**Kick-off: flameproof inspection robot**

Operators of mine pump rooms, substations and chemical plants send people on rounds to read gauges and look for hot spots where explosive gas may collect. We will build them a flameproof wheeled inspection robot with a lifting camera mast. It follows its own map, stops at each gauge and aims a camera at it.

**Volume and cost.** 60 a year. This is a premium product: safety and service life come before price.

**Movement**
- Drive at 1 m/s, climb 10° ramps and cross 30 mm sills.
- Pass an 800 mm doorway, and turn round in a 1.2 m aisle.
- Travel no higher than 2.0 m. Weigh no more than 500 kg.
- Stop within 0.3 m of an emergency stop on level ground.

**Camera**
- Carry 12 kg on the mast.
- Look level at gauges 1.8 m above the floor, and change eye height by at least 350 mm.

**Energy**
- Run 6 hours at an average of 500 W.
- Charge unattended at the customers' wireless docks. Their receiver measures 210 x 150 x 64 mm. It must face forward, with its centre 255 mm above the floor.
- Two people must be able to exchange the battery.

**Safety and environment**
- Follow IEC 60079-1 for mining gas. Flame paths, other than threads, are at least 25 mm long, and flat joints stay under 0.5 mm open. Flameproof rooms must pass a 10 bar pressure test.
- One outside switch must make everything dead except the battery's own room.
- Work in air up to 40 °C, with rain, dust and wet floors.

**Our shop.** We are a steel fabricator with a small machine shop. At this volume we can pay for a casting pattern or a simple mould, but not for press tools or die-casting dies.

---

**What the gas and the rounds ask**

The pressure test sets the structure: 10 bar is 1 N/mm², so each flat wall carries tonnes. The aisle sets the steering. Low travel height and a high view set the mast.

My mass budget is 380 kg, but the pieces add up to about 448 kg, so all loads here use 448. Each wheel then carries 448 x 9.81 / 4 = 1,099 N. I estimate the centre of mass at 450 mm above the floor.

**Two rooms that hold ten bar**

A cast housing would need large, costly patterns. Many small certified boxes would need a flameproof entry for every lead between them. I choose one S355 weldment with two rooms: battery and wheel drives in the hull, electronics in an upper box. An 8 mm roof parts them, and leads cross it in six potted bushings.

The hull's walls are 6 mm. Between the two ribs a side wall spans 192 mm, and alone it would see 192² / (2 x 6²) = 512 MPa, over yield. Two stringers cut the panel to 146 mm high, which brings it to about 240 MPa.

The deck closes a 596 x 386 mm opening, so the test lifts it with 230 kN. Sixteen M12 screws take 14.4 kN each before prying. Sixteen M8 bolts from below hold the edges, where prying is hardest. The deck is 14.5 mm thick.

Each door closes 390 x 284 mm: 111 kN on sixteen M8 bolts, or 6.9 kN each. Flat joints are at least 30 mm wide. They are ground after welding, because welding warps them.

**Turning in a 1.2 m aisle**

Steered front wheels at 35° on the 434 mm wheelbase would need a circle of more than 1.9 m. Four fixed wheels that skid-steer turn the robot on the spot, within about 1.01 m over fenders and cable loops.

Scrubbing sizes the motors. With friction of 0.7, wheelbase 434 and track 605, each wheel needs 0.7 x 4,395 x 434 / (4 x 605) x 0.13 = 72 N m. A 750 W servo on a 40:1 reducer gives 2.4 x 40 x 0.92 = 88 N m. The 10° ramp needs 25 N m. A 30 mm sill needs 1,099 x 0.083 = 91 N m at a front wheel for a moment. When the rear wheels follow, the tilt puts about 1,256 N on each, which takes 104 N m. The drivers allow 110 N m, and the reducer is rated for 130.

A motor in line with its axle would be 182 mm long plus its reducer. Only 225 mm lies between the axle's pad and the centre plane, and the battery needs 74 of that. Right-angle reducers stand the motors upright. The motors clear the battery by 11 mm, and the reducers by 6.

**An axle through a flameproof wall**

A 35 mm axle of 42CrMo4 runs in two taper roller bearings in a C45 cartridge. Skidding and weight bend it by about 137 N m at the outer bearing: 137,000 / 4,209 = 33 MPa.

The cartridge's land round a bronze spacer is one flame path, 25 mm long with 0.15 mm radial gap. Its spigot in the welded pad is the other, 27 mm long. Seal and O-ring lie outside these paths, so wear in the rubber doesn't open them.

The rim is sand-cast ductile iron, since 240 a year repay one pattern. It has 1.5° of draft at the back, which stays as cast except for the hub's pad. The rubber tyre is cured into three grooves.

**A mast that stays low on the move**

A fixed mast can't change eye height. A multi-stage telescope would pack shorter, but one stage already gives 400 mm, so I avoid the extra guides and their play.

A 60 mm steel tube rides on a 20 x 5 ball screw between two 20 mm rods. A motor under the screw would raise the lift by at least 84 mm, as it is 144 mm long and the base stands 60 mm over the deck. It stands beside the screw instead, with a 2:1 belt, and the column's foot swells forward round it.

With 12 kg on top about 20 kg moves, or 200 N. The 200 W motor gives 0.64 x 2 x 2π / 0.005 x 0.85, about 1,350 N. That is far more than needed, and I accept the surplus.

Two ball bushes on each rod, with centres 61 mm apart, take the mast's moment in a quick stop: 32 N m on the level and 37 N m down a 10° ramp at half speed, or about 300 N a bush. Brakes that close on a loss of power are harsher: up to 4 x 57 / 0.13 / 448 = 3.9 m/s², so 48 N m or about 400 N a bush. The shorter bush is rated at about 1,370 N static.

**Stopping without tipping**

An axle lifts at 9.81 x 217 / 450 = 4.7 m/s². The wheel motors could reach that, so the servo drivers hold the braking ramp to 2.6 m/s². Stopping from 1.02 m/s then takes 0.4 s and 0.2 m. Downhill on 10° the same stop comes close to the limit with the mast low, and closer still with the loaded mast up. The computer therefore lowers the mast before a ramp, which it knows from its map and the inertial unit, and keeps it down there. Downhill it also halves both the speed and the braking rate: 1.3 + 1.7 = 3.0 m/s² against 4.7.

If power fails, the brakes close at once. At a wheel, 448 x 4.7 x 0.13 / 4 = 68 N m lifts an axle, and under 25 N m the robot rolls on down the ramp. Brakes as strong as the motors would give 2.4 x 40 = 96 N m. I order them at 1.0 to 1.3 N m, which gives at least 1.0 x 40 = 40 N m and, with the reducer's friction, at most 1.3 x 40 / 0.92 = 57 N m.

**Power, charging and heat**

A lithium iron phosphate battery of 60 Ah would hold 3,072 Wh, enough for 6.1 hours when new but too little when aged. I choose 80 Ah: 51.2 x 80 = 4,096 Wh, which leaves 4,096 x 0.8 = 3,277 Wh when aged. The case can grow only in length, to 640 mm of the 729 between the doors, so its handles fold down against its ends. The battery's plus lead runs through a flameproof isolator in the hull's side before it reaches the roof. The charge inputs join behind the isolator through diodes and a relay.

The potted receiver sits in a front box outside the flameproof rooms. A steel lid would block its field, so the lid is phenolic laminate.

About 185 W stay inside. Over some 1.5 m² of free wall at 7 W/m²K, the hull runs 18 K above the air. The electronics tray is bedded on the roof to pass its share.

**Bought parts and cables**

Camera, lamps, stop buttons and flameproof glands are bought certified, as we can't approve our own at 60 a year. Two camera cables coil round the mast inside the bellows and follow the stroke. The bellows keeps out dust, and drains through notches that open downward.

**What the shop makes**

Plates are laser-cut, and some are bent. The deck is plasma-cut. Round flameproof parts are turned. The lift's base and slider are milled from aluminium, with their bores in one set-up so that screw and rods stay parallel. The column's covers are vacuum-formed ABS, which needs only a simple tool.

**Building and servicing it**

The hull is welded, ground and pressure-tested first. Cartridges are built on the bench, and reducers and motors enter through the doors. The deck is fitted out with its mast on the bench, hung over the open box while its leads are plugged in, then screwed down. Props must hold it while hands are beneath.

Doors hang on two pins while their bolts are out. The battery slides out at the rear on two runners, onto a lifting trolley with runners at the same height, which is to come with the robot but isn't in the model yet. Steel on steel, that takes about 0.3 x 43 x 9.81 = 127 N. A side hatch opens on fuses and boards.

**Check against the brief**

- Speed: met, 1.02 m/s. Ramp: met by torque. Sill: cleared by the hull, with 62 mm under it, but torque is to be tested, at 104 N m of 110, and so is grip on a wet edge.
- Doorway: met, 690 mm. Aisle: met, 1.01 m.
- Travel height: met, 1,769 mm with the mast down.
- Mass: met at about 448 kg, but 68 kg over my own budget. Thicker plate and deck add more. Above 448 x 110 / 104 = 474 kg the sill would be missed.
- Emergency stop: 0.2 m by calculation, to be tested. A loss of power at speed must be tested too, as the brakes then close at once, with 40 to 57 N m at each wheel.
- Mast: 12 kg met by lift force. Eye height met, 2,013 mm at the top with 400 mm of travel.
- Running time: met by calculation, 4,096 / 500 = 8.2 hours with a new battery and 3,277 / 500 = 6.6 with an aged one. The aged one is only 9% over the need, and so to be tested.
- Dock: met in size and place; charging through the lid is to be tested. Battery exchange: not shown until the trolley is designed. At 43 kg the battery is too heavy to lift from so low, so two people slide it across. Isolation: met for the power leads away from a charger, but missed while charging, as that feed joins behind the isolator. The battery's data lead bypasses the isolator, and is to be tested. Auxiliary contacts on the isolator must break that lead and the charger's pilot; how they stop a plugged-in charger or a wireless dock, whose leads stay live up to the relay in the upper box, has to be worked out.
- Flame path lengths: met, 25 mm at the shortest.
- Pressure test and joint gap: missed by my own estimate, still to be tested, and the main risk. I estimate local plate stress up to 375 MPa against a yield of 355, 47 kN in an M12 against 56 allowed, and 0.5 mm of opening at the deck joint's inner edge. That leaves no margin on the plate or the gap. The plate must be thicker there and the deck stiffer, by amounts still to be worked out, which adds weight. Neither these nor the isolator's auxiliary contacts are in the model below yet; plate, deck and isolator hold up its release.
- Heat at 40 °C, rain and dust: to be tested. The hull then reaches 40 + 18 = 58 °C, so the temperatures of battery and electronics must first be worked out against their makers' limits, also for charging. Type approval is still to come. For mines, IEC 60079-0 limits light metals in outer housings, so the aluminium lamps, gas detector, lidar and lidar foot must be cleared or replaced.
- Following the map and aiming at gauges: lidar and computer are in the model, but their software isn't shown and must be proved on a route.
- Service life: still to be worked out for bearings, reducers and the coiled cables.
- Cost: not costed.

design.py (build123d, millimetres) builds the pieces and their assembly, and ends with product, the parts list, where each made piece names the folder of its shop programs. Its other words: bodies: what moves as one, the first standing still; joins: how the copies of a body hold; joints: a tree, each at 0 in the pose drawn; stops: copies that meet at the end of a range; couples: gears, screws, belts and cables; rolls: how it runs on the floor; cables: drawn only; order: each copy with the way it comes from, and how far; show: about six seconds of the product at work; along: threaded on before the wire is fixed; slings: cloth or cord fast to two bodies; yearly: how many are made in a year; spec: the ratings, loads, sizes and flows of such a product; drives: what moves each axis; tools: tool points with their payload. Part 1 of 4:

FILE: design.py
"""Flameproof four-wheel inspection robot with a lifting mast and a pan-tilt camera. The front is at -x."""

import functools
import math

from build123d import *


def grid(xs, ys):
    return [(x, y) for x in xs for y in ys]


def corners(x, y):
    return grid((-x, x), (-y, y))


def circle(d, n, start=0):
    return [(d / 2 * math.cos(a), d / 2 * math.sin(a)) for a in (math.radians(start + 360 * k / n) for k in range(n))]


def moved(points, dx, dy):
    return [(x + dx, y + dy) for x, y in points]


CLEAR = {3: 3.4, 4: 4.5, 5: 5.5, 6: 6.6, 8: 9, 10: 11, 12: 13.5}  # ISO 273 clearance holes
SINK = 2.24  # ISO 10642 head, in diameters
LEAD_IN, TIGHT = 0.4, 0.025  # chamfer of a milled seat; interference of a roller bearing's seat, m6 and N7

# ---- Hull: one ribbed weldment with the upper box, for a test at 10 bar. Its roof parts the battery's room from the switchgear's.
WALL, GROUND = 6, 0.5  # plate, and what is ground off the greased face of a flame path
HULL_X, HULL_Y, HULL_Z = 353, 235, 62  # half length, half width, underside
HULL_IN_X, HULL_IN_Y, FLOOR_Z = HULL_X - WALL, HULL_Y - WALL, HULL_Z + WALL
WAIST_Z, KNEE_Z, SHOULDER_Z = 476, 510, 540
ROOF_Z, ROOF_T = WAIST_Z, 8  # flush with the waist, so that water runs off
RIB_X, RIB_T, RIB_SIDE, RIB_FLOOR, RIB_ROOF = 100, 8, 50, 51, 46
STRINGER_W, END_STRINGER_Z, MID_STRINGER_Z = 30, 309, (193, 345)
SHOULDER_X, SHOULDER_LEAN, SHOULDER_T = 163, 8, 3
SHOULDER_Y = HULL_IN_Y - SHOULDER_LEAN + 0.2
TOW_EYE, TOW_EYE_T, TOW_HOLE, TOW_EYES = (46, 44), 10, 20, grid((-150, 150), (478,))  # on the tail, in line with the roof
BLIND_CAP = (18, 4)  # closes a tapped hole from inside
HULL_LINE = [(SHOULDER_Z, -SHOULDER_LEAN), (KNEE_Z, 0), (HULL_Z, 0)]
DOOR_Z, DOOR, DOOR_CORNER = 260, (500, 370), 35
DOOR_FRAME_T, DOOR_T, DOOR_RIM_T = 12 - GROUND, 10 - GROUND, 8
DOOR_FACE = HULL_X + DOOR_FRAME_T + DOOR_T
DOORWAY, DOOR_PANEL, END_OPENING = (390, 284), (428, 284), (416, 312)
DOOR_RIB, DOOR_RIB_Y = (268, 40), 90
DOOR_PIN, DOOR_PINS = (10, 20), grid((-165, 165), (165,))  # the door hangs on them while its bolts are out
DOOR_SIDE_BOLTS = grid((-236, 236), (-77, 0, 77))
DOOR_END_BOLTS = corners(222, 158) + grid((-110, 0, 110), (-172, 172))
DOOR_BOLTS = DOOR_SIDE_BOLTS + DOOR_END_BOLTS
HANDLE_Y, HANDLE_LONG, HANDLE_HIGH, HANDLE_D, HANDLE_BEND = 198, 106, 28, 8, 12

# ---- Front box: housing of the charging receiver
BOX_Z, BOX, BOX_CORNER, BOX_WALL, BOX_DEEP = 255, (300, 230), 26, 3, 63
BOX_FLANGE, BOX_FLANGE_T, BOX_FRAME_T = (324, 254), 6, 6
BOX_BOLTS, BOX_WINDOW, BOX_WINDOW_CORNER, BOX_TONGUE = corners(148, 113), (286, 216), 22, (102, 60)  # the receiver's ears lie on two tongues
LID, LID_T, LID_LEDGE, LID_PANEL, LID_RECESS = (294, 226), 15, 5, (212, 118), 3
LID_NOTCH, LID_NOTCH_DEEP = (150, 104), 12
LID_SCREWS = corners(62, 106) + corners(140, 39)
BOX_GLAND_Y, DOCK_SCREWS, DOCK_WAY = 98, [(45, 54), (85, 54)], (65, 54)
RECEIVER, RECEIVER_EAR, RECEIVER_SCREWS = (210, 150, 64), 5, corners(112, 50)

# ---- Upper box and deck
UPPER_X, UPPER_Y, UPPER_T = 310, 205, 8
UPPER_RIB_X, UPPER_RIB_W = 170, 28
DECK, DECK_Z, DECK_T, DECK_EDGE, DECK_SKIRT_T = (744, 544), 726, 15 - GROUND, 34, 3
DECK_FLANGE_T, DECK_OPENING, DECK_BLIND = 12 - GROUND, (596, 386), 10  # blind holes leave 3 mm under the drill's point
UPPER_TOP = DECK_Z - DECK_T - DECK_FLANGE_T
FLANGE_WINDOW, FLANGE_WINDOWS = (122, 34), corners(261, 243)  # the windows lie outside the flame path
DECK_SCREW_X, DECK_SCREW_Y, SIDE_PITCH, END_PITCH = 340, 226, 170, 122
DECK_SCREWS = corners(347, 234) + grid((-DECK_SCREW_X, DECK_SCREW_X), (-END_PITCH, 0, END_PITCH)) + grid((-SIDE_PITCH, 0, SIDE_PITCH), (-DECK_SCREW_Y, DECK_SCREW_Y))  # those at the corners give way to eye bolts for lifting
SIDE_BOLT_Y, END_BOLT_Y = 228, 40  # a key passes the hatch's frame and the stop button's neck
FLANGE_BOLTS = [p for k in (1, 2, 3) for p in corners(k * SIDE_PITCH / 4, SIDE_BOLT_Y)] + corners(DECK_SCREW_X, END_BOLT_Y)  # from below, where the deck's edges pry hardest
FLANGE_WASHER, FLANGE_BLIND = (8.4, 13, 0.8), 11.6  # their blind holes lie outside the flameproof room
SERVICE_Z, SERVICE, SERVICE_WAY, SERVICE_FRAME_T, SERVICE_T = 586, (310, 196), (250, 136), 10 - GROUND, 8 - GROUND  # hatch to the fuses and boards
SERVICE_SCREWS = grid((-141, -47, 47, 141), (-84, 84)) + grid((-141, 141), (0,))
PORT_X, PORT_Z, PORT_D, PORT_T, PORT_BORE, PORT_SUNK = -45, 603, 88, 16, 42, 6
PORT_SCREWS = circle(68, 6, 90)
FRONT_GLANDS, START_AT, SOCKET_AT, RESET_AT = grid((143, -143), (657,)), (0, 657), (0, 610), (0, 558)
REAR_GLANDS = grid((-160, -100, -40), (588,))
DECK_STOP_AT, REAR_STOP_AT, STOP_NECK = (-10, 170), (80, 625), 45  # stop buttons beside the column and, past the deck's edge, on the tail

# ---- Running gear; sizes named _Y are measured outward from the centre plane
WHEELBASE, AXLE_Z = 434, 130
TYRE_D, TYRE_W, TYRE_Y, TREAD_PAIRS, TREAD_ANGLE, TREAD = 260, 85, 260, 12, 38, (2.5, 1.5)
RIM_D, RIM_LIP_D, RIM_WELL_D, RIM_STEP = 206, 188, 162, 13
RIM_GROOVE, RIM_GROOVE_Z = (6, 1), (16, 36, 56)  # the tyre keys into the grooves
RIM_WALL, RIM_WEB, RIM_PAD_D, RIM_DRAFT = 4, 6, 98, 1.5  # the back stays as cast, but for the hub's pad
WEB_Y, WEB_T, PILOT_D, WHEEL_BOLTS = 308, 8, 50, circle(70, 6, 90)
CAP_D, CAP_T, CAP_PROUD = 86, 8, 0.2
AXLE_D, AXLE_DRIVE_D, AXLE_IN_Y, AXLE_OUT_Y, AXLE_COLLAR = 35, 30, 160, 315, (44, 8)
TAPER_D, TAPER_T, TAPER_B, TAPER_C = 72, 18.25, 17, 15  # bearing 30207
CUP_IN_Y, FLAME_PATH, CUP_RELIEF = 228, 26, (63, 3)  # the relief is the room that a 30207's cage asks
CUP_OUT_Y = CUP_IN_Y + FLAME_PATH + 2 * CUP_RELIEF[1]
CONE_IN_Y, CONE_OUT_Y = CUP_IN_Y - TAPER_T, CUP_OUT_Y + TAPER_T
SHIM = (35.1, 45, 0.5)  # chosen thicker or thinner, for 0.02 to 0.08 of end play
SPACER_D, SPACER_L = 44, CONE_OUT_Y - CONE_IN_Y - 2 * TAPER_B - SHIM[2]
CARTRIDGE_D, CARTRIDGE_FLANGE_T, CARTRIDGE_IN_Y, CARTRIDGE_OUT_Y, SEAL_Y = 88, 12, 210, 291, 290
PAD_D, PAD_BORE, PAD_Y, PAD_BOLTS_D = 120, CARTRIDGE_D + 0.1, (225, 257), 106
CARTRIDGE_BOLTS, REDUCER_BOLTS = circle(PAD_BOLTS_D, 6), circle(PAD_BOLTS_D, 2, -12) + circle(PAD_BOLTS_D, 2, 12)
O_RING, O_RING_Y, O_GROOVE = (84, 2), 254, (84.9, 2.7)  # bore and cord; outside the flame path; root and width
HUB_D, HUB_T = 90, 12
DRIVE_KEY, DRIVE_KEY_Y, HUB_KEY, HUB_KEY_Y = (8, 7, 36, 4), 181, (10, 8, 32, 5), 297  # DIN 6885: b, h, l, t1
MOTOR_Y, MOTOR_SEAT, WHEEL_RATIO, REDUCER_FLANGE_T = 125, 80, 40, 20
WHEEL_SERVO = dict(frame=80, pilot=70, bolts=90, hole=6.6, shaft=19, reach=35, body=105, brake=40, key=(6, 6, 25, 3.5))

# ---- Side fairings
SKIN_T, PANEL_Y, PANEL_Z = 2, 251, (130, 383.5)
PANEL_FACE = PANEL_Y + SKIN_T
BAND_LIP, BAND_CREASE, BAND_LOW, BAND_ARCH = 452, 384, 308, (156, 237)
SKIRT_LOW, SKIRT_CREASE, SKIRT_TOP, SKIRT_ARCH = 63, 128, 212, (130, 196)
SKIRT_NOTCH = (170, 70)  # behind the panel
BAND_LINE = [*grid((WAIST_Z, BAND_LIP), (HULL_Y - PANEL_FACE + SKIN_T,)), (BAND_CREASE, SKIN_T), (BAND_LOW, SKIN_T)]
SKIRT_LINE = [(SKIRT_TOP, 0), (SKIRT_CREASE, 0), (SKIRT_LOW, HULL_Y - PANEL_Y + SKIN_T)]
BAND_STUDS, SKIRT_STUDS = grid((-330, -255, 255, 330), (345,)), grid((-325, -100, 100, 325), (175,))
FENDER_T, FENDER_FLAT, FENDER_TOP, FENDER_TIP, FENDER_LIP = 3, 80, 175, (131, 130), 25  # from the axle
FENDER_BACK_T, FENDER_BOLTS = 3, [(-55, 138), (55, 138)]
WELL_X, WELL_Z, WELL_RING, WELL_BORE, WELL_D, WELL_DEEP = 0, 268, (104, 4), 58, 66, 30
WELL_FLOOR, WELL_THREAD, WELL_SPIGOT, WELL_PATH = 12, 25, 76, 29  # eight threads in the floor, and the flame path round the well
WELL_SCREWS = circle(86, 8)

# ---- Column
COLUMN_X, COLUMN_Y, COLUMN_T, COLUMN_SIDE_T = (20, 208), 99, 3, 3
MAST_X = sum(COLUMN_X) / 2
FOOT_X, FOOT_KNEE, FOOT_TOP = -104, 1019, 1115
COLUMN_FLANGE, COLUMN_FLANGE_Y, COLUMN_PLATE_T = (-118, 228), 118, 8
COLUMN_Z = DECK_Z + COLUMN_PLATE_T
COLUMN_BOLTS = grid((-90, 58, 206), (-110, 110))
COVER_X, COVER_Z, COVER_FRAME = (-90, 198), (748, 1110), (15, 4)
COVER_SHEET, COVER_WALL, COVER_T = 3, 2.5, 2.25  # the sheet, and its wall and flange after forming
COVER_STEPS = [(0, 0), (19, 0), (39, 28), (45, 28), (49, 32), (56, 32), (58, 30)]  # inset and rise of the inner face
COVER_SCREW_INSET, OPENING_INSET = 8, 20
COLLAR_Z, COLLAR_T, BELLOWS_W, BELLOWS_FOLD, BELLOWS_FRAME_T = 1352, 5, 238, 15, 2
BELLOWS_PITCHES = [3] * 13 + [12, 14, 20, 24, 24, 27, 30, 30, 30]
BELLOWS_Z = COLLAR_Z + COLLAR_T + BELLOWS_FRAME_T
CARRIAGE_Z, CARRIAGE_T = BELLOWS_Z + sum(BELLOWS_PITCHES) + BELLOWS_FRAME_T, 6
BELLOWS_STUD = 112
BELLOWS_STUDS = corners(BELLOWS_STUD, BELLOWS_STUD)
COLLAR_STUDS = BELLOWS_STUDS + circle(2 * BELLOWS_STUD, 4)
VENT, VENT_Y = (8, 60), 50  # the bellows breathes and drains through the collar

# ---- Lift, about the mast's axis
LIFT_DOWN, LIFT_UP, LEAD = 100, 300, 5
POST, BUFFER = 60, (25, 15)  # standoff and rubber buffer
BASE_Z, BASE_T = DECK_Z + POST, 15
BASE_TOP = BASE_Z + BASE_T
BASE_X, BASE_Y, BASE_NECK = (-200, 64), 88, (-64, 45)
BASE_LEGS = corners(50, 76)
ROD_Y, ROD_D, ROD_SEAT, ROD_PROUD = 66, 20, 8, 16
ROD_CHAMFER = 0.5  # leads the rod through the bushes' seals and balls
RODS, STOPS, FLAG = [(0, -ROD_Y), (0, ROD_Y)], [(-47, 0), (47, 0)], (44, -48)
ROD_CAP_SCREWS, ROD_CAP_WASHER, GUIDE_WASHER = [(-21, 0), (21, 0)], (5.3, 15, 2), (4.3, 12, 1.6)
FLOAT = 2  # rod caps and mast guide shift so far each way; they are tightened with the mast run up
FLAG_POST, MAGNET, CLAMP_T = 50, (20, 6), 5
SLIDER, SLIDER_CORNER, SLIDER_T = (120, 176), 34, 20
SLIDER_Z = BASE_TOP + POST + BUFFER[1] + LIFT_DOWN
BUSH_D, BUSH_FLANGE_T, BUSH_SCREWS = 32, 8, circle(43, 4, 45)  # linear bushes LMK20L and LMK20
BUSH_L, UPPER_BUSH_L = 80, 42  # two on each rod, flange to flange, take the mast's moment; they are lined up on a rod before their screws are tightened
BUSH_Z = SLIDER_Z + SLIDER_T
UPPER_BUSH_Z = BUSH_Z + 2 * BUSH_FLANGE_T
NUT_D, NUT_SCREWS = 36, circle(47, 4, 45)  # ball nut 2005
MAST_D, MAST_WALL, MAST_FOOT, MAST_FOOT_T, MAST_BOLTS = 60, 3, (120, 76), 10 - GROUND, corners(46, 27)
MAST_Z = SLIDER_Z + SLIDER_T + MAST_FOOT_T
HEAD_Z = MAST_Z + POST + BUFFER[1] + LIFT_UP
ROD_L = HEAD_Z + COLUMN_PLATE_T + ROD_PROUD - BASE_TOP + ROD_SEAT
PLUG_T, PLUG_SCREWS = 12, circle(36, 4, 45)
MAST_L = CARRIAGE_Z - PLUG_T - MAST_Z
GUIDE_D, GUIDE_SCREWS = 66, circle(84, 4, 45)
THRUST_D, THRUST_H, THRUST_SPIGOT, THRUST_CAP_T, THRUST_SCREWS = 62, 30, 40, 4, circle(49, 4, 45)
THRUST_BEARING = (15, 35, 11)  # angular contact 7202
SCREW_Z, SCREW_L = BASE_TOP + THRUST_H, 510
LIFT_SERVO = dict(frame=60, pilot=50, bolts=70, hole=5.5, shaft=14, reach=30, body=75, brake=32, key=(5, 5, 16, 3))
LIFT_TEETH, LIFT_BELT_C, LIFT_BELT_Z = (24, 48), 158.85, BASE_Z - 14  # HTD 500-5M-15
MOTOR_SLIDE = (-1.5, 7)  # out to tighten the belt, and in to pass it over the pulley's flange
MAST_CABLES = [(77, -66), (77, -30), (77, 0)]
CARRIAGE_GLANDS = [(93, -58), (52, 66)]

# ---- Camera bracket, and the pan-tilt camera, which is bought as a certified unit
CAMERA_X, CAMERA_TOP, BRACKET_D, BRACKET_T = 100, 1860, 200, 6
LEG_X, LEG_Y, LEG_T, LEG_GUSSET = (14, 46), 98, 8, (16, 26)  # from the camera's axis
SHOE, SHOE_T, SHOE_X, SHOE_SCREWS = (130, 26), 5, 20, [(-52, 0), (52, 0)]
SHOE_Z = CARRIAGE_Z + CARRIAGE_T
DRUM_D, DRUM_Z, DRUM_SEAM, DRUM_LINE = 168, 1773, 1821, 1795
DRUM_MOUNTS, DRUM_GLAND_Z, DRUM_GLAND_ANGLE = circle(152, 4, 60), 1835, 28
YOKE_D, YOKE_T, YOKE_Z, YOKE_LOW, YOKE_ROUND = 164, 8, 1764, 1672, 24
PAN_SPINDLE, TRUNNION = (50, 26), (24, 26)  # diameter and length of the camera's own flame paths
TILT_Z, TILT_PARK = 1713, 25
TILT_RANGE = (-5, 90 + TILT_PARK)
HEAD_D, HEAD_Y, CHEEK_Y = 100, 44, 45
CHEEK_SCREWS, CHEEK_SEAT_Y = grid((-43, 43), (-14, 38)), 63
WINDOWS, WINDOW_SEAT = [(22, 30), (-22, 24)], 44  # place along the tilt axis and diameter: zoom, thermal

# ---- Deck sensors
LIDAR_X, LIDAR_D, LIDAR_H, LIDAR_FOOT = -257, 102, 78, (116, 36)
LIDAR_BORE, LIDAR_SCREWS, SEAT_BOLTS = 86, circle(70, 3, 60), circle(50, 3)
SEAT_T, SEAT_FLAT, SEAT_SCREW_Z, SEAT_ANGLES = 10, 40, 6, (60, 180, 300)  # three set screws hold the foot on its seat
HOOD_X, HOOD_W, HOOD_H, HOOD_TAB_X = (-197, -124), 56, 50, -165
HOOD_SCREWS = [(HOOD_TAB_X, -35), (HOOD_TAB_X, 35)]
LAMP_X, LAMP_Y, LAMP_Z, LAMP_SCREWS = 252, 72, 868, [(0, -24), (0, 24)]
STAND_H, STAND_W, STAND_T, STAND_Y, STAND_POST_D = 29, 40, 8, 158, 22
STAND_SCREWS = grid((LAMP_X,), (-146, 146))
GAS_AT, GAS_BOLTS_D, GAS_TURN = (305, -195), 76, -20
ANTENNA_AT, ANTENNA_STUD = (105, 170), 20
DECK_GLANDS = [(-156, 0), *moved(MAST_CABLES, MAST_X, 0), (-10, -72), (-40, 74), (-75, 74)]

# ---- Battery and electronics tray
BATTERY, KEEL, TONGUE, BATTERY_BOLTS = (640, 148, 240), (112, 11), (25, 60), grid((334,), (-35, 35))
BATTERY_Z = 131  # on the runners; it slides in by the rear door, its keel between them and 2 over the sill
KEEL_Z, RUNNER_Y, RUNNER_RAMP = BATTERY_Z - KEEL[1], KEEL[0] / 2 + 1, (36, 13)
RAIL_T, BATTERY_STOP_Z = 12, 150
TRAY, TRAY_T = (560, 330), 6  # bedded on the roof with heat paste
TRAY_TOP = ROOF_Z + TRAY_T
TRAY_STUDS = corners(262, 150) + corners(68, 84)
MOTOR_WAYS, BATTERY_WAY, CHARGE_WAY, WAY_D = corners(WHEELBASE / 2, MOTOR_Y), (-35, -125), (250, -64), 42
WAYS, BUSHING_THREAD, BUSHING_CORES = [*MOTOR_WAYS, BATTERY_WAY, CHARGE_WAY], 25, (-5.3, 5.3)
MODULES = {  # length, width, height, the way its two ears point, places
    "Servo driver": (32, 116, 95, "y", grid((-90, -45, 0, 45, 90), (0,))),
    "Computer": (110, 140, 52, "y", [(-185, 0)]),
    "Converter 24 V": (84, 56, 32, "x", [(-125, -125)]),
    "Converter 12 V": (70, 50, 28, "x", [(138, -125)]),
    "Contactor": (64, 50, 60, "x", [(38, -125)]),
    "Router": (90, 60, 28, "x", [(-128, 125)]),
    "Fuse block": (90, 50, 36, "x", [(0, 125)]),
    "Safety barrier": (80, 46, 80, "x", [(128, 125)]),
    "Inertial unit": (30, 36, 18, "y", [(252, 0)]),
    "Safety relay": (70, 36, 60, "x", [(169, 80)]),
    "Charge relay": (60, 36, 45, "x", [(169, -80)]),
}
EAR = 7  # from a module's case to its screws
BOARD, BOARD_T, BOARD_X, BOARD_POST, BOARD_SOCKET, BOARD_HOLES = (90, 110), 1.6, 176, 10, 7.7, corners(40, 50)
BOARD_PLUGS = dict(safety=(-37, 30), loop=(37, 25), start=(-37, 5), lamps=(37, -25), feed=(-12, -47), computer=(0, 47))

# ======== Modelling helpers
LOW, TOP = (Align.CENTER, Align.CENTER, Align.MIN), (Align.CENTER, Align.CENTER, Align.MAX)


def outline(*points):
    """A closed outline. A third number rounds that corner, or chamfers it if negative."""
    turn = sum(a[0] * b[1] - b[0] * a[1] for a, b in zip(points, points[1:] + points[:1]))
    with BuildSketch() as sketch:
        Polygon(*[p[:2] for p in (points if turn > 0 else points[::-1])], align=None)
        for x, y, edge in (p for p in points if len(p) > 2 and p[2]):
            corner = sketch.vertices().sort_by_distance((x, y, 0))[0]
            fillet(corner, edge) if edge > 0 else chamfer(corner, -edge)
    return sketch.sketch


def oblong(w, h, r=0, at=(0, 0)):
    return outline(*[(at[0] + a * w / 2, at[1] + b * h / 2, r) for a, b in ((-1, -1), (1, -1), (1, 1), (-1, 1))])


def octagon(w, h, cut, r):
    half = [(w / 2, cut - h / 2), (w / 2, h / 2 - cut), (w / 2 - cut, h / 2), (cut - w / 2, h / 2)]
    return outline(*[(s * x, s * y, r) for s in (1, -1) for x, y in half])


def beside(line, gap, closed=False):
    """The line moved to its left by gap, with mitred corners."""
    ends = zip(line, line[1:] + line[:1]) if closed else zip(line, line[1:])
    normals = [Vector(a[1] - b[1], b[0] - a[0]).normalized() for a, b in ends]
    pairs = zip(normals[-1:] + normals, normals) if closed else zip(normals[:1] + normals, normals + normals[-1:])
    return [tuple(Vector(p) + (m + n) * gap / (1 + m.dot(n)))[:2] for p, (m, n) in zip(line, pairs)]


def bend_radius(t):
    return t if t < 6 else 1.5 * t


def bent(line, t):
    """Section of a bent sheet that lies left of the line."""
    left = [(b[0] - a[0]) * (c[1] - b[1]) > (b[1] - a[1]) * (c[0] - b[0]) for a, b, c in zip(line, line[1:], line[2:])]
    near, far = ([0, *(bend_radius(t) + t * (k == side) for k in left), 0] for side in (True, False))
    return outline(*[(*p, r) for p, r in zip(line, near)], *[(*p, r) for p, r in zip(beside(line, t), far)][::-1])


def turned(*points):
    """Revolves a half section (radius, z) about z."""
    revolve(Plane.XZ * outline(*points), Axis.Z)


def holes(points, d, top=500, depth=1000):
    with Locations(*[(x, y, top) for x, y in points]):
        Cylinder(d / 2, depth, align=TOP, mode=Mode.SUBTRACT)


def sunk_holes(points, m, z, up=True):
    with Locations(*[Pos(x, y, z) * Rot(0 if up else 180, 0, 0) for x, y in points]):
        Cylinder(CLEAR[m] / 2, 20, align=TOP, mode=Mode.SUBTRACT)
        Cone(0, SINK * m / 2, SINK * m / 2, align=TOP, mode=Mode.SUBTRACT)


def lead_in(points, d, z, up=True):
    """The chamfer at the mouth of a milled seat."""
    with Locations(*[Pos(x, y, z) * Rot(0 if up else 180, 0, 0) for x, y in points]):
        Cone(d / 2 - LEAD_IN, d / 2 + LEAD_IN, 2 * LEAD_IN, align=TOP, mode=Mode.SUBTRACT)


def cut(sketch):
    extrude(sketch, 500, both=True, mode=Mode.SUBTRACT)


def block(size, at=(0, 0, 0), mode=Mode.ADD):
    with Locations(at):
        Box(*size, align=LOW, mode=mode)


def barrel(d, h, at=(0, 0, 0), mode=Mode.ADD):
    with Locations(at):
        Cylinder(d / 2, h, align=LOW, mode=mode)


def hexagon(across, h, z=0):
    extrude(Pos(0, 0, z) * outline(*circle(across / math.cos(math.pi / 6), 6)), h)


def key_seat(key, shaft_d, z):
    """Place of a parallel key's underside in a shaft along z, on its +x side."""
    return Plane((shaft_d / 2 - key[3], 0, z), x_dir=(0, 0, 1), z_dir=(1, 0, 0))


def keyway(key, shaft_d, z):
    with BuildSketch() as slot:
        SlotOverall(key[2], key[0])
    extrude(key_seat(key, shaft_d, z) * slot.sketch, key[1], mode=Mode.SUBTRACT)


def hub_keyway(key, bore):
    reach = bore / 2 - key[3] + key[1] + 0.3
    cut(oblong(reach, key[0], at=(reach / 2, 0)))


# ======== Hull. Wall plates are drawn with y up from the floor and z outward.
def make_hull_floor():
    with BuildPart() as floor:
        extrude(oblong(2 * HULL_IN_X, 2 * HULL_IN_Y), WALL)
    return floor.part


def make_hull_side():
    with BuildPart() as side:
        extrude(Plane.YZ * bent(HULL_LINE, WALL), HULL_IN_X, both=True)
        cut(oblong(2 * SHOULDER_X, 200, at=(0, WAIST_Z + 100)))
        holes(grid((-WHEELBASE / 2, WHEELBASE / 2), (AXLE_Z,)), PAD_D + 0.6)
        holes([(WELL_X, WELL_Z)], WELL_SPIGOT + 0.6)
    return side.part


def make_hull_end():
    edge = [(HULL_Y, HULL_Z), (HULL_Y, KNEE_Z), (HULL_Y - SHOULDER_LEAN, SHOULDER_Z)]
    with BuildPart() as end:
        extrude(outline(*edge, *[(-y, z) for y, z in edge[::-1]]), WALL)
        cut(oblong(*END_OPENING, 20, (0, DOOR_Z)))
    return end.part


def make_hull_roof():
    with BuildPart() as roof:
        extrude(oblong(2 * HULL_IN_X, 2 * HULL_IN_Y), ROOF_T)
        holes(WAYS, BUSHING_THREAD)
    return roof.part


def make_shoulder_top():
    with BuildPart() as top:
        extrude(oblong(HULL_IN_X - SHOULDER_X, 2 * SHOULDER_Y, at=((HULL_IN_X + SHOULDER_X) / 2, 0)), SHOULDER_T)
        cut(oblong(2 * UPPER_X, 2 * UPPER_Y))
    return top.part


def make_shoulder_end():
    """Its cut corner vents and drains the shoulder."""
    top = SHOULDER_Z - SHOULDER_T
    with BuildPart() as end:
        extrude(outline((UPPER_Y, ROOF_Z, -8), (HULL_IN_Y, ROOF_Z), (HULL_IN_Y, KNEE_Z - 2), (SHOULDER_Y, top), (UPPER_Y, top)), SHOULDER_T)
    return end.part


def make_hull_rib():
    """A closed frame that ties floor, sides and roof against the pressure of an explosion. Its corners clear the hull's seams."""
    top, low = ROOF_Z - ROOF_T, FLOOR_Z + RIB_FLOOR
    high = top - RIB_ROOF
    with BuildPart() as rib:
        extrude(oblong(2 * HULL_IN_Y, top - FLOOR_Z, -8, (0, (top + FLOOR_Z) / 2)), RIB_T)
        cut(oblong(2 * (HULL_IN_Y - RIB_SIDE), high - low, 30, (0, (high + low) / 2)))
        for s in (-1, 1):
            cut(oblong(WALL + 0.4, RIB_FLOOR, at=(s * (RUNNER_Y + WALL / 2), low)))
    return rib.part


def stiffener(long, wide, edge=0):
    """A flat bar that stands on y = 0. The corners there clear the seams; edge cuts back the free ones."""
    return outline((-long / 2, 0, 0 if edge else -8), (long / 2, 0, 0 if edge else -8), (long / 2, wide, -edge), (-long / 2, wide, -edge))


def make_end_stringer():
    with BuildPart() as stringer:
        extrude(stiffener(HULL_IN_X - RIB_X - RIB_T / 2, STRINGER_W), WALL)
    return stringer.part


def make_mid_stringer():
    with BuildPart() as stringer:
        extrude(stiffener(2 * RIB_X - RIB_T, STRINGER_W), WALL)
    return stringer.part


def make_battery_runner():
    """Stiffens the floor, and carries and guides the battery. It is halved into the ribs, and ramps up from the sill."""
    edge = [(HULL_IN_X, FLOOR_Z, -8), (HULL_IN_X, BATTERY_Z - RUNNER_RAMP[1], 0), (HULL_IN_X - RUNNER_RAMP[0], BATTERY_Z, 20)]
    with BuildPart() as runner:
        extrude(outline(*edge, *[(-x, z, r) for x, z, r in edge[::-1]]), WALL)
        for x in (-RIB_X, RIB_X):
            cut(oblong(RIB_T + 0.4, RIB_FLOOR, at=(x, FLOOR_Z)))
    return runner.part


def make_battery_rail():
    high = KEEL_Z - FLOOR_Z
    with BuildPart() as rail:
        extrude(stiffener(2 * RUNNER_Y, high), RAIL_T)
        with Locations(*[Pos(y, high, RAIL_T / 2) * Rot(-90, 0, 0) for x, y in BATTERY_BOLTS]):
            Cylinder(6 / 2, 14, align=TOP, mode=Mode.SUBTRACT)
    return rail.part


def make_battery_stop():
    """Its slot holds the battery's tongue down, and is too narrow for the other end."""
    with BuildPart() as stop:
        extrude(stiffener(2 * RUNNER_Y, BATTERY_STOP_Z - FLOOR_Z), WALL)
        cut(oblong(TONGUE[1] + 3, KEEL[1] + 1, 1, (0, KEEL_Z + KEEL[1] / 2 - FLOOR_Z)))
    return stop.part


def make_axle_pad(stock=0):
    """Bore and outer face are ground after welding; all its holes are blind."""
    bore, r, (inner, outer) = PAD_BORE / 2 - stock, PAD_D / 2, PAD_Y
    with BuildPart() as pad:
        turned((bore, inner, -0.5 - stock), (r, inner, -1), (r, HULL_Y), (r + 3, HULL_Y), (r + 3, HULL_Y + 3), (r, HULL_Y + 3), (r, outer + stock, -0.5 - stock), (bore, outer + stock, -1 - 2 * stock))
        holes(CARTRIDGE_BOLTS, 8, outer + stock, 17 + stock)
        holes(REDUCER_BOLTS, 8, inner + 14, 14)
    return pad.part


def make_tow_eye():
    long, high = TOW_EYE
    with BuildPart() as eye:
        extrude(outline((0, -high / 2), (long, -high / 2, 18), (long, high / 2, 18), (0, high / 2)), TOW_EYE_T)
        holes([(long - high / 2, 0)], TOW_HOLE)
    return eye.part


def make_blind_cap():
    with BuildPart() as cap:
        barrel(*BLIND_CAP)
    return cap.part


def make_panel_boss():
    high = PANEL_Y - HULL_Y
    with BuildPart() as boss:
        turned((0, 0), (11, 0, -0.5), (11, high, -0.5), (0, high))
        holes([(0, 0)], 8)
    return boss.part


def make_well_boss(stock=0):
    """Its bore, which is ground after welding, is the flame path round the well."""
    high, bore = PANEL_Y - HULL_Y, WELL_D / 2 + 0.05 - stock
    low = high - WELL_PATH
    with BuildPart() as boss:
        turned((bore, low, -0.5 - stock), (WELL_SPIGOT / 2, low, -1), (WELL_SPIGOT / 2, 0), (WELL_RING[0] / 2, 0, -0.5), (WELL_RING[0] / 2, high, -0.5), (bore, high, -1 - stock))
        holes(WELL_SCREWS, 5)
    return boss.part


# ======== Doors and front box
def make_door_frame():
    with BuildPart() as frame:
        extrude(octagon(*DOOR, DOOR_CORNER, 25), DOOR_FRAME_T)
        cut(oblong(*DOORWAY, 20))
        holes(DOOR_BOLTS, 8)
        holes(DOOR_PINS, DOOR_PIN[0])
    return frame.part


def make_rear_door():
    with BuildPart() as door:
        extrude(octagon(*DOOR, DOOR_CORNER, 25), DOOR_T)
        holes(DOOR_BOLTS, CLEAR[8])
        holes(DOOR_PINS, DOOR_PIN[0] + 0.5)
    return door.part


def make_front_door():
    with BuildPart() as door:
        add(make_rear_door())
        holes(moved(BOX_BOLTS, 0, BOX_Z - DOOR_Z), 6)
    return door.part


def make_door_rim():
    """Shrouds the heads of the door bolts, as a flameproof cover must."""
    with BuildPart() as rim:
        extrude(octagon(*DOOR, DOOR_CORNER, 25), DOOR_RIM_T)
        cut(octagon(*DOOR_PANEL, 14, 8))
        holes(DOOR_END_BOLTS, 15)
        with BuildSketch():
            with Locations(*[(y + math.copysign(15, y), z) for y, z in DOOR_SIDE_BOLTS]):
                SlotOverall(48, 18)
        extrude(amount=DOOR_RIM_T, mode=Mode.SUBTRACT)
    return rim.part


def make_door_rib():
    with BuildPart() as rib:
        extrude(stiffener(*DOOR_RIB, 20), WALL)
    return rib.part


def make_door_handle():
    half = HANDLE_LONG / 2
    with BuildPart() as handle:
        with BuildLine():
            FilletPolyline((0, -half, 0), (0, -half, HANDLE_HIGH), (0, half, HANDLE_HIGH), (0, half, 0), radius=HANDLE_BEND)
        with BuildSketch(Pos(0, -half)):
            Circle(HANDLE_D / 2)
        sweep()
    return handle.part


def make_box_flange():
    w, h = BOX_WINDOW[0] / 2, BOX_WINDOW[1] / 2
    quarter = [(*BOX_TONGUE, 4), (w, BOX_TONGUE[1], 6), (w, h - BOX_WINDOW_CORNER, 6), (w - BOX_WINDOW_CORNER, h, 6)]
    half = quarter + [(-x, y, r) for x, y, r in quarter[::-1]]
    with BuildPart() as flange:
        extrude(octagon(*BOX_FLANGE, 12, 8), BOX_FLANGE_T)
        cut(outline(*half, *[(-x, -y, r) for x, y, r in half]))
        holes(BOX_BOLTS, CLEAR[6])
        holes(RECEIVER_SCREWS, 5)
    return flange.part


def box_line():
    w, h = BOX[0] / 2, BOX[1] / 2
    return [(w, 0), (w, h - BOX_CORNER), (w - BOX_CORNER, h), (BOX_CORNER - w, h), (-w, h - BOX_CORNER), (-w, 0)]


def make_box_top():
    with BuildPart() as wall:
        extrude(bent(box_line(), BOX_WALL), BOX_DEEP)
        with Locations(*[Pos(y, BOX[1] / 2, BOX_DEEP / 2) * Rot(90, 0, 0) for y in (-BOX_GLAND_Y, BOX_GLAND_Y)]):
            Cylinder(16.5 / 2, 20, mode=Mode.SUBTRACT)
    return wall.part


def make_box_bottom():
    with BuildPart() as wall:
        extrude(bent(box_line(), BOX_WALL), BOX_DEEP)
        for (y, z), d in zip([*DOCK_SCREWS, DOCK_WAY], (3, 3, 5)):
            with Locations(Pos(-y, BOX[1] / 2, z) * Rot(90, 0, 0)):
                Cylinder(d / 2, 20, mode=Mode.SUBTRACT)
    return wall.part


def make_box_frame():
    with BuildPart() as frame:
        extrude(octagon(*BOX, BOX_CORNER, 2 * BOX_WALL), BOX_FRAME_T)
        cut(octagon(BOX[0] - 36, BOX[1] - 36, 20, 6))
        holes(LID_SCREWS, 4)
    return frame.part


def lid_notches():
    w, h, deep = LID[0] / 2, LID[1] / 2, LID_NOTCH_DEEP
    return [oblong(LID_NOTCH[0], 2 * deep, 5.5, (0, y)) for y in (-h, h)] + [oblong(2 * deep, LID_NOTCH[1], 5.5, (x, 0)) for x in (-w, w)]


def make_box_lid():
    """Of laminate, so that the charger's field passes."""
    with BuildPart() as lid:
        extrude(octagon(*LID, BOX_CORNER, 6), LID_T)
        chamfer(lid.edges().group_by(Axis.Z)[-1], 1.5)
        extrude(Pos(0, 0, LID_T - LID_RECESS) * oblong(*LID_PANEL, 14), LID_T, mode=Mode.SUBTRACT)
        for notch in lid_notches():
            extrude(Pos(0, 0, LID_LEDGE) * notch, LID_T, mode=Mode.SUBTRACT)
        holes(LID_SCREWS, CLEAR[4])
    return lid.part


# ======== Upper box and deck
def upper_wall(half):
    return outline((-half, ROOF_Z), (half, ROOF_Z), (half, UPPER_TOP), (-half, UPPER_TOP))


def make_upper_side():
    with BuildPart() as side:
        extrude(upper_wall(UPPER_X), UPPER_T)
        holes([(PORT_X, PORT_Z)], 20)
        holes(moved(PORT_SCREWS, PORT_X, PORT_Z), 6)
    return side.part


def make_service_side():
    with BuildPart() as side:
        extrude(upper_wall(UPPER_X), UPPER_T)
        cut(oblong(SERVICE_WAY[0] + 8, SERVICE_WAY[1] + 8, 16, (0, SERVICE_Z)))
    return side.part


def make_service_frame():
    with BuildPart() as frame:
        extrude(oblong(*SERVICE, 14), SERVICE_FRAME_T)
        cut(oblong(*SERVICE_WAY, 12))
        holes(SERVICE_SCREWS, 8)
    return frame.part


def make_service_cover():
    with BuildPart() as cover:
        extrude(oblong(*SERVICE, 14), SERVICE_T)
        sunk_holes(SERVICE_SCREWS, 8, SERVICE_T)
    return cover.part


def make_upper_front():
    with BuildPart() as front:
        extrude(upper_wall(UPPER_Y - UPPER_T), UPPER_T)
        holes([*FRONT_GLANDS, START_AT], 20)
        holes([SOCKET_AT], 25)
        holes([RESET_AT], 16)
    return front.part


def make_upper_rear():
    with BuildPart() as rear:
        extrude(upper_wall(UPPER_Y - UPPER_T), UPPER_T)
        holes(REAR_GLANDS, 20)
        holes([REAR_STOP_AT], 25)
    return rear.part


def make_upper_rib():
    """Its upper end is notched round the deck flange's edge."""
    half, ledge = (UPPER_TOP - ROOF_Z) / 2, UPPER_Y - UPPER_T - DECK_OPENING[1] / 2
    with BuildPart() as rib:
        extrude(outline((-half, 0, -8), (half, 0), (half, ledge), (half + 8, ledge), (half + 8, UPPER_RIB_W, -16), (-half, UPPER_RIB_W)), WALL)
    return rib.part


def make_deck_flange():
    with BuildPart() as flange:
        extrude(oblong(DECK[0] - 2 * DECK_SKIRT_T, DECK[1] - 2 * DECK_SKIRT_T, 3.5), DECK_FLANGE_T)
        cut(oblong(*DECK_OPENING, 6))
        for at in FLANGE_WINDOWS:
            cut(oblong(*FLANGE_WINDOW, 8, at))
        holes(DECK_SCREWS, 12)
        holes(FLANGE_BOLTS, CLEAR[8])
    return flange.part


def deck_line():
    x, y = DECK[0] / 2, DECK[1] / 2
    return [(x, 0), (x, y), (-x, y), (-x, 0)]


def make_deck_skirt():
    with BuildPart() as skirt:
        extrude(bent(deck_line(), DECK_SKIRT_T), DECK_EDGE - DECK_T)
    return skirt.part


def gas_screws():
    return moved(circle(GAS_BOLTS_D, 4, 45 + GAS_TURN), *GAS_AT)


def make_deck():
    """Only flameproof fittings pass through it into the box."""
    with BuildPart() as deck:
        extrude(oblong(*DECK, 2 * DECK_SKIRT_T), DECK_T)
        sunk_holes(DECK_SCREWS, 12, DECK_T)
        holes(FLANGE_BOLTS, 8, FLANGE_BLIND, FLANGE_BLIND)
        holes(COLUMN_BOLTS + STAND_SCREWS + moved(BASE_LEGS, MAST_X, 0), 6, DECK_T, DECK_BLIND)
        holes(moved(SEAT_BOLTS, LIDAR_X, 0), 5, DECK_T, DECK_BLIND)
        holes(HOOD_SCREWS + gas_screws(), 4, DECK_T, DECK_BLIND)
        holes([*DECK_GLANDS, ANTENNA_AT], 16)
        holes([DECK_STOP_AT], 25)
    return deck.part


def make_port_ring():
    r = PORT_BORE / 2
    with BuildPart() as ring:
        turned((r + 3, 0, -0.5), (PORT_D / 2, 0, -0.5), (PORT_D / 2, PORT_T, -1), (r, PORT_T, -0.5), (r, PORT_T / 2), (r + 3, PORT_T / 2))
        holes(PORT_SCREWS, CLEAR[6])
        holes(PORT_SCREWS, 11, PORT_T, PORT_SUNK)
    return ring.part


# ======== Side fairings
def fender_bolts():
    return [p for x in (-WHEELBASE / 2, WHEELBASE / 2) for p in moved(FENDER_BOLTS, x, AXLE_Z)]


def make_side_panel():
    with BuildPart() as panel:
        extrude(oblong(2 * HULL_X - 1, PANEL_Z[1] - PANEL_Z[0], 2, (0, sum(PANEL_Z) / 2)), SKIN_T)
        holes(grid((-WHEELBASE / 2, WHEELBASE / 2), (AXLE_Z,)), SKIRT_ARCH[0])
        holes([(WELL_X, WELL_Z)], WELL_D + 1)
        holes(moved(WELL_SCREWS, WELL_X, WELL_Z), CLEAR[5])
        holes(fender_bolts(), CLEAR[8])
        holes(BAND_STUDS, CLEAR[6])
    return panel.part


def make_side_band():
    arch = [(BAND_ARCH[1], BAND_LOW - 5), (BAND_ARCH[1], BAND_LOW), (BAND_ARCH[0], BAND_CREASE - 2), (BAND_ARCH[0], BAND_CREASE + 1)]
    with BuildPart() as band:
        extrude(Plane.YZ * bent(BAND_LINE, SKIN_T), HULL_X - 0.5, both=True)
        cut(outline(*arch, *[(-x, z) for x, z in arch[::-1]]))
    return band.part


def make_side_skirt():
    with BuildPart() as skirt:
        extrude(Plane.YZ * bent(SKIRT_LINE, SKIN_T), HULL_X - 0.5, both=True)
        for x in (-WHEELBASE / 2, WHEELBASE / 2):
            cut(oblong(SKIRT_ARCH[0], 2 * SKIRT_ARCH[1], 40, (x, 0)))
        cut(oblong(SKIRT_NOTCH[0], 2 * SKIRT_NOTCH[1], 8, (0, SKIRT_TOP)))
        holes(SKIRT_STUDS, CLEAR[6])
    return skirt.part


def fender_line():
    return [FENDER_TIP, (FENDER_FLAT, FENDER_TOP), (-FENDER_FLAT, FENDER_TOP), (-FENDER_TIP[0], FENDER_TIP[1])]


def fender_edge():
    return [(*p, r) for p, r in zip(fender_line(), (0, 2 * FENDER_T, 2 * FENDER_T, 0))]


def make_fender_top():
    with BuildPart() as top:
        extrude(bent(fender_line(), FENDER_T), TYRE_Y + TYRE_W - PANEL_FACE - FENDER_BACK_T - FENDER_T)
    return top.part


def make_fender_lip():
    with BuildPart() as lip:
        extrude(outline(*fender_edge(), *beside(fender_line(), FENDER_LIP)[::-1]), FENDER_T)
    return lip.part


def make_fender_back():
    low = beside(fender_line(), 12)
    with BuildPart() as back:
        extrude(outline(*fender_edge(), low[-1], low[0]), FENDER_BACK_T)
        holes(FENDER_BOLTS, CLEAR[8])
    return back.part


def make_switch_well():
    r, t, floor = WELL_RING[0] / 2, WELL_RING[1], WELL_RING[1] - WELL_DEEP
    with BuildPart() as well:
        turned((WELL_THREAD / 2, floor - WELL_FLOOR), (WELL_D / 2, floor - WELL_FLOOR, -1), (WELL_D / 2, 0), (r, 0), (r, t, -0.5), (WELL_BORE / 2, t, -0.5), (WELL_BORE / 2, floor), (WELL_THREAD / 2, floor))
        sunk_holes(WELL_SCREWS, 5, t)
    return well.part


# ======== Axle and wheel; z runs outward along the axle from the robot's centre plane
def make_cartridge():
    """Two flame paths: its spigot in the pad, and its land round the spacer."""
    r, seat, land, relief = CARTRIDGE_D / 2, (TAPER_D - TIGHT) / 2, SPACER_D / 2 + 0.15, CUP_RELIEF[0] / 2
    face, top, inner, outer = PAD_Y[1], PAD_Y[1] + CARTRIDGE_FLANGE_T, CUP_IN_Y + CUP_RELIEF[1], CUP_OUT_Y - CUP_RELIEF[1]
    root, a, b = O_GROOVE[0] / 2, O_RING_Y - O_GROOVE[1] / 2, O_RING_Y + O_GROOVE[1] / 2
    with BuildPart() as cartridge:
        turned((seat, CARTRIDGE_IN_Y, -1), (r, CARTRIDGE_IN_Y, -1), (r, a), (root, a), (root, b), (r, b), (r, face), (PAD_D / 2, face, -0.5), (PAD_D / 2, top, -1), (r - 3, top),
               (r - 3, CARTRIDGE_OUT_Y, -1), (seat, CARTRIDGE_OUT_Y, -1), (seat, CUP_OUT_Y), (relief, CUP_OUT_Y), (relief, outer), (land, outer, -0.5),
               (land, inner, -0.5), (relief, inner), (relief, CUP_IN_Y), (seat, CUP_IN_Y))
        holes(CARTRIDGE_BOLTS, CLEAR[8])
    return cartridge.part


def make_axle():
    collar, seat, hub = CONE_IN_Y - AXLE_COLLAR[1], (AXLE_D + TIGHT) / 2, AXLE_D / 2 - 0.035
    with BuildPart() as axle:
        turned((0, AXLE_IN_Y), (AXLE_DRIVE_D / 2, AXLE_IN_Y, -1), (AXLE_DRIVE_D / 2, collar, 0.8), (AXLE_COLLAR[0] / 2, collar, -0.5), (AXLE_COLLAR[0] / 2, CONE_IN_Y, -0.5),
               (seat, CONE_IN_Y, 0.8), (seat, CONE_OUT_Y - 0.5), (hub, CONE_OUT_Y), (hub, AXLE_OUT_Y, -1), (0, AXLE_OUT_Y))
        keyway(DRIVE_KEY, AXLE_DRIVE_D, DRIVE_KEY_Y)
        keyway(HUB_KEY, AXLE_D, HUB_KEY_Y)
        holes([(0, 0)], 10, AXLE_OUT_Y, 24)
    return axle.part


def make_bearing_spacer():
    """The inner wall of the flame path. With the shim it sets the bearings' play."""
    with BuildPart() as spacer:
        turned((AXLE_D / 2 + 0.05, 0, -0.3), (SPACER_D / 2, 0, -0.3), (SPACER_D / 2, SPACER_L, -0.3), (AXLE_D / 2 + 0.05, SPACER_L, -0.3))
    return spacer.part


def make_hub():
    bore, end = AXLE_D / 2, WEB_Y + WEB_T + CAP_PROUD
    with BuildPart() as hub:
        turned((bore, CONE_OUT_Y, -1), (PILOT_D / 2, CONE_OUT_Y, -1.5), (PILOT_D / 2, WEB_Y - HUB_T), (HUB_D / 2, WEB_Y - HUB_T, -1), (HUB_D / 2, WEB_Y, -1),
               (PILOT_D / 2 - 0.03, WEB_Y), (PILOT_D / 2 - 0.03, end, -1), (bore, end, -0.5))
        hub_keyway(HUB_KEY, AXLE_D)
        holes(WHEEL_BOLTS, 8)
    return hub.part


def tyre_seat():
    r, (wide, deep) = RIM_D / 2, RIM_GROOVE
    return [(r, 0), *[p for z in RIM_GROOVE_Z for p in ((r, z), (r - deep, z), (r - deep, z + wide), (r, z + wide))], (r, TYRE_W)]


def rim_back(pad):
    """The hollow behind the web, from the hub's pad outward."""
    lean, r, well = math.tan(math.radians(RIM_DRAFT)), RIM_D / 2 - RIM_WALL, RIM_WELL_D / 2 + RIM_WALL
    web, deep = WEB_Y - TYRE_Y + WEB_T - RIM_WEB, TYRE_W - RIM_STEP - RIM_WEB
    return [(RIM_PAD_D / 2 + pad - web, pad), (RIM_PAD_D / 2, web, 3), (well, web, 3), (well + lean * (deep - web), deep, 4), (r - lean * deep, deep, 4), (r, 0)]


def make_rim():
    """From the tyre's inner edge at z = 0."""
    web = WEB_Y - TYRE_Y
    with BuildPart() as rim:
        turned(*tyre_seat(), (RIM_LIP_D / 2, TYRE_W, -1.5), (RIM_LIP_D / 2, TYRE_W - RIM_STEP, 2), (RIM_WELL_D / 2, TYRE_W - RIM_STEP, -2),
               (RIM_WELL_D / 2, web + WEB_T, 3), (PILOT_D / 2, web + WEB_T, -0.5), (PILOT_D / 2, web, -1), *rim_back(web))
        holes(WHEEL_BOLTS, CLEAR[8])
    return rim.part


def make_tyre():
    r = TYRE_D / 2
    with BuildPart() as grooves:
        with Locations(*[Rot(0, 0, 360 * k / TREAD_PAIRS) * Pos(r, 0, TYRE_W / 2) * Rot(lean, 0, 0) for k in range(TREAD_PAIRS) for lean in (-TREAD_ANGLE, TREAD_ANGLE)]):
            Box(40, TREAD[0], TYRE_W + 10)
        barrel(TYRE_D - 2 * TREAD[1], TYRE_W, mode=Mode.SUBTRACT)
    with BuildPart() as tyre:
        turned((r, 0, 5), (r, TYRE_W, 5), *tyre_seat()[::-1])
        add(grooves.part, mode=Mode.SUBTRACT)
    return tyre.part


def make_hub_cap():
    with BuildPart() as cap:
        barrel(CAP_D, CAP_T)
        holes([(0, 0)], CLEAR[10])
        with PolarLocations(math.hypot(*WHEEL_BOLTS[0]) + 8, 6, 90):
            add(extrude(oblong(30, 14, 6.9), CAP_T, mode=Mode.PRIVATE), mode=Mode.SUBTRACT)
    return cap.part


# ======== Column
def column_line():
    return [(COLUMN_X[0], HEAD_Z), (COLUMN_X[0], FOOT_TOP), (FOOT_X, FOOT_KNEE), (FOOT_X, COLUMN_Z)]

def pentagon(inset):
    """Corners of the column's side cover, whose slant follows the column's foot."""
    slope = (FOOT_TOP - FOOT_KNEE) / (COLUMN_X[0] - FOOT_X)
    knee = beside(column_line(), COVER_X[0] - FOOT_X)[2]
    return beside([(COVER_X[0], COVER_Z[0]), (COVER_X[1], COVER_Z[0]), (COVER_X[1], COVER_Z[1]), (knee[0] + (COVER_Z[1] - knee[1]) / slope, COVER_Z[1]), knee], inset, True)


def five_sided(inset, r):
    return outline(*[(*p, r) for p in pentagon(inset)])


def cover_screws():
    points = pentagon(COVER_SCREW_INSET + 1)
    return points + [((a[0] + b[0]) / 2, (a[1] + b[1]) / 2) for a, b in (points[:2], points[1:3], (points[4], points[0]))]


def make_column_side():
    front = [(*p, r) for p, r in zip(column_line(), (0, COLUMN_T, 2 * COLUMN_T, 0))]
    with BuildPart() as side:
        extrude(outline(*front, (COLUMN_X[1], COLUMN_Z), (COLUMN_X[1], HEAD_Z)), COLUMN_SIDE_T)
        cut(five_sided(OPENING_INSET, 15))
        holes(cover_screws(), 4)
    return side.part


def make_column_front():
    with BuildPart() as front:
        extrude(bent(column_line(), COLUMN_T), COLUMN_Y - COLUMN_SIDE_T, both=True)
    return front.part


def make_column_back():
    with BuildPart() as back:
        extrude(oblong(2 * (COLUMN_Y - COLUMN_SIDE_T), HEAD_Z - COLUMN_Z, at=(0, (HEAD_Z + COLUMN_Z) / 2)), COLUMN_T)
    return back.part


def make_column_flange():
    with BuildPart() as flange:
        extrude(oblong(COLUMN_FLANGE[1] - COLUMN_FLANGE[0], 2 * COLUMN_FLANGE_Y, 8, (sum(COLUMN_FLANGE) / 2, 0)), COLUMN_PLATE_T)
        cut(oblong(COLUMN_X[1] - FOOT_X - 2 * COLUMN_T, 2 * (COLUMN_Y - COLUMN_SIDE_T), 4, ((COLUMN_X[1] + FOOT_X) / 2, 0)))
        holes(COLUMN_BOLTS, CLEAR[6])
    return flange.part


def make_column_head():
    with BuildPart() as head:
        extrude(oblong(COLUMN_X[1] - COLUMN_X[0], 2 * COLUMN_Y, 2), COLUMN_PLATE_T)
        holes([(0, 0)], GUIDE_D + 2 * FLOAT)
        holes(RODS, ROD_D + 2 * FLOAT)
        holes(MAST_CABLES, 16)
        holes([FLAG], 12)
        holes([p for rod in RODS for p in moved(ROD_CAP_SCREWS, *rod)], 5)
        holes(GUIDE_SCREWS, 4)
    return head.part


def make_bellows_collar():
    """Its vents open downward, out of the rain; it is welded between them."""
    with BuildPart() as collar:
        extrude(oblong(BELLOWS_W, BELLOWS_W, 2), COLLAR_T)
        cut(oblong(COLUMN_X[1] - COLUMN_X[0] + 0.2, 2 * COLUMN_Y + 0.4))
        for at in corners(COLUMN_X[1] - MAST_X, VENT_Y):
            cut(oblong(2 * VENT[0], VENT[1], 2, at))
        holes(COLLAR_STUDS, CLEAR[4])
    return collar.part


def cover_body(steps):
    """The solid under a stepped five-sided face."""
    with BuildPart() as body:
        loft([Pos(0, 0, z) * five_sided(inset, 10) for inset, z in steps[1:3]], ruled=True)
        loft([Pos(0, 0, z) * five_sided(inset, 10) for inset, z in steps[3:5]], ruled=True)
        loft([Pos(0, 0, z) * five_sided(inset, 10) for inset, z in steps[5:7]], ruled=True, mode=Mode.SUBTRACT)
    return body.part


@functools.cache
def make_near_cover():
    flange, foot, *steps = beside(COVER_STEPS + [(70, COVER_STEPS[-1][1])], COVER_WALL)
    with BuildPart() as cover:
        extrude(five_sided(0, 12), COVER_T)
        add(cover_body([flange, (foot[0], COVER_T), *steps]))
        add(cover_body(COVER_STEPS), mode=Mode.SUBTRACT)
        holes(cover_screws(), CLEAR[4])
    return cover.part


def make_far_cover():
    with BuildPart() as cover:
        add(mirror(make_near_cover(), Plane.YZ, mode=Mode.PRIVATE))
    return cover.part


def make_cover_frame():
    with BuildPart() as frame:
        extrude(five_sided(0, 12), COVER_FRAME[1])
        cut(five_sided(COVER_FRAME[0], 10))
        holes(cover_screws(), CLEAR[4])
    return frame.part


# ======== Lift: a ball screw between two guide rods, inside the column
def lift_motor_screws():
    return moved(circle(LIFT_SERVO["bolts"], 4, 45), -LIFT_BELT_C, 0)


def motor_slot(wide):
    with BuildSketch() as slot:
        SlotCenterPoint((sum(MOTOR_SLIDE) / 2, 0), (MOTOR_SLIDE[1], 0), wide)
    return slot.sketch


def make_lift_base():
    edge = [(BASE_X[1], BASE_Y, 8), (BASE_NECK[0], BASE_Y, 8), (BASE_NECK[0], BASE_NECK[1], 12), (BASE_X[0], BASE_NECK[1], 8)]
    with BuildPart() as base:
        extrude(outline(*edge, *[(x, -y, r) for x, y, r in edge[::-1]]), BASE_T)
        holes([(0, 0)], THRUST_SPIGOT)
        holes(RODS, ROD_D + 0.02, BASE_T, ROD_SEAT)
        lead_in([(0, 0)], THRUST_SPIGOT, BASE_T)
        lead_in(RODS, ROD_D + 0.02, BASE_T)
        holes(RODS, CLEAR[8])
        holes(BASE_LEGS, CLEAR[6])
        holes(STOPS, 8)
        holes([FLAG], 12)
        holes(THRUST_SCREWS, 5)
        with BuildSketch():
            with Locations((-LIFT_BELT_C, 0)):
                add(motor_slot(LIFT_SERVO["pilot"] + 0.2))
            with Locations(*lift_motor_screws()):
                add(motor_slot(CLEAR[5]))
        extrude(amount=BASE_T, mode=Mode.SUBTRACT)
    return base.part


def make_motor_clamp():
    """Nut plate under the base: the motor is slackened and slid from above."""
    with BuildPart() as clamp:
        extrude(oblong(64, 64, 6), CLAMP_T)
        holes([(0, 0)], 46)
        holes(circle(LIFT_SERVO["bolts"], 4, 45), 5)
    return clamp.part


def make_thrust_housing():
    """Under the bearings' shoulder it is as wide as their seat, for the lock nut's socket."""
    seat, floor, spigot = THRUST_BEARING[1] / 2, THRUST_H - 2 * THRUST_BEARING[2], THRUST_SPIGOT / 2 - 0.03
    with BuildPart() as housing:
        turned((seat, -4, -0.5), (spigot, -4, -0.5), (spigot, 0), (THRUST_D / 2, 0, -0.5), (THRUST_D / 2, THRUST_H, -0.5), (seat, THRUST_H, -0.5), (seat, floor),
               (15, floor), (15, floor - 3), (seat, floor - 3))
        holes(THRUST_SCREWS, CLEAR[5])
    return housing.part


def make_thrust_cap():
    with BuildPart() as cap:
        barrel(THRUST_D, THRUST_CAP_T)
        holes([(0, 0)], 30)
        holes(THRUST_SCREWS, CLEAR[5])
    return cap.part


def make_guide_rod():
    with BuildPart() as rod:
        barrel(ROD_D, ROD_L)
        chamfer(rod.edges().filter_by(GeomType.CIRCLE), ROD_CHAMFER)
        holes([(0, 0)], 8, 22, 22)
    return rod.part


def make_rod_cap():
    """Steadies the rod's upper end, and lets it float lengthwise."""
    with BuildPart() as cap:
        extrude(oblong(58, 30, 10), 12)
        holes([(0, 0)], ROD_D + 0.04)
        lead_in([(0, 0)], ROD_D + 0.04, 0, up=False)
        holes(ROD_CAP_SCREWS, 5 + 2 * FLOAT)
    return cap.part


def bush_screws():
    return [p for rod in RODS for p in moved(BUSH_SCREWS, *rod)]


def make_slider():
    with BuildPart() as slider:
        extrude(octagon(*SLIDER, SLIDER_CORNER, 10), SLIDER_T)
        holes([(0, 0)], NUT_D + 0.04)
        holes(RODS, BUSH_D + 0.02)
        lead_in([(0, 0)], NUT_D + 0.04, 0, up=False)
        lead_in(RODS, BUSH_D + 0.02, SLIDER_T)
        holes(NUT_SCREWS + MAST_BOLTS, 6)
        holes(bush_screws() + [FLAG], 5)
    return slider.part


def make_mast_foot():
    with BuildPart() as foot:
        extrude(oblong(*MAST_FOOT, 10), MAST_FOOT_T)
        holes([(0, 0)], MAST_D - 2 * MAST_WALL)
        holes(MAST_BOLTS, CLEAR[6])
        holes(STOPS, 8)
    return foot.part


def make_mast_tube():
    with BuildPart() as tube:
        barrel(MAST_D, MAST_L)
        holes([(0, 0)], MAST_D - 2 * MAST_WALL, MAST_L)
    return tube.part


def make_mast_plug():
    inner = MAST_D / 2 - MAST_WALL - 0.3
    with BuildPart() as plug:
        turned((5, -6, -0.5), (inner, -6, -1), (inner, 0), (MAST_D / 2 - 0.5, 0), (MAST_D / 2 - 0.5, PLUG_T, -1), (5, PLUG_T, -0.5))
        holes(PLUG_SCREWS, 6)
    return plug.part
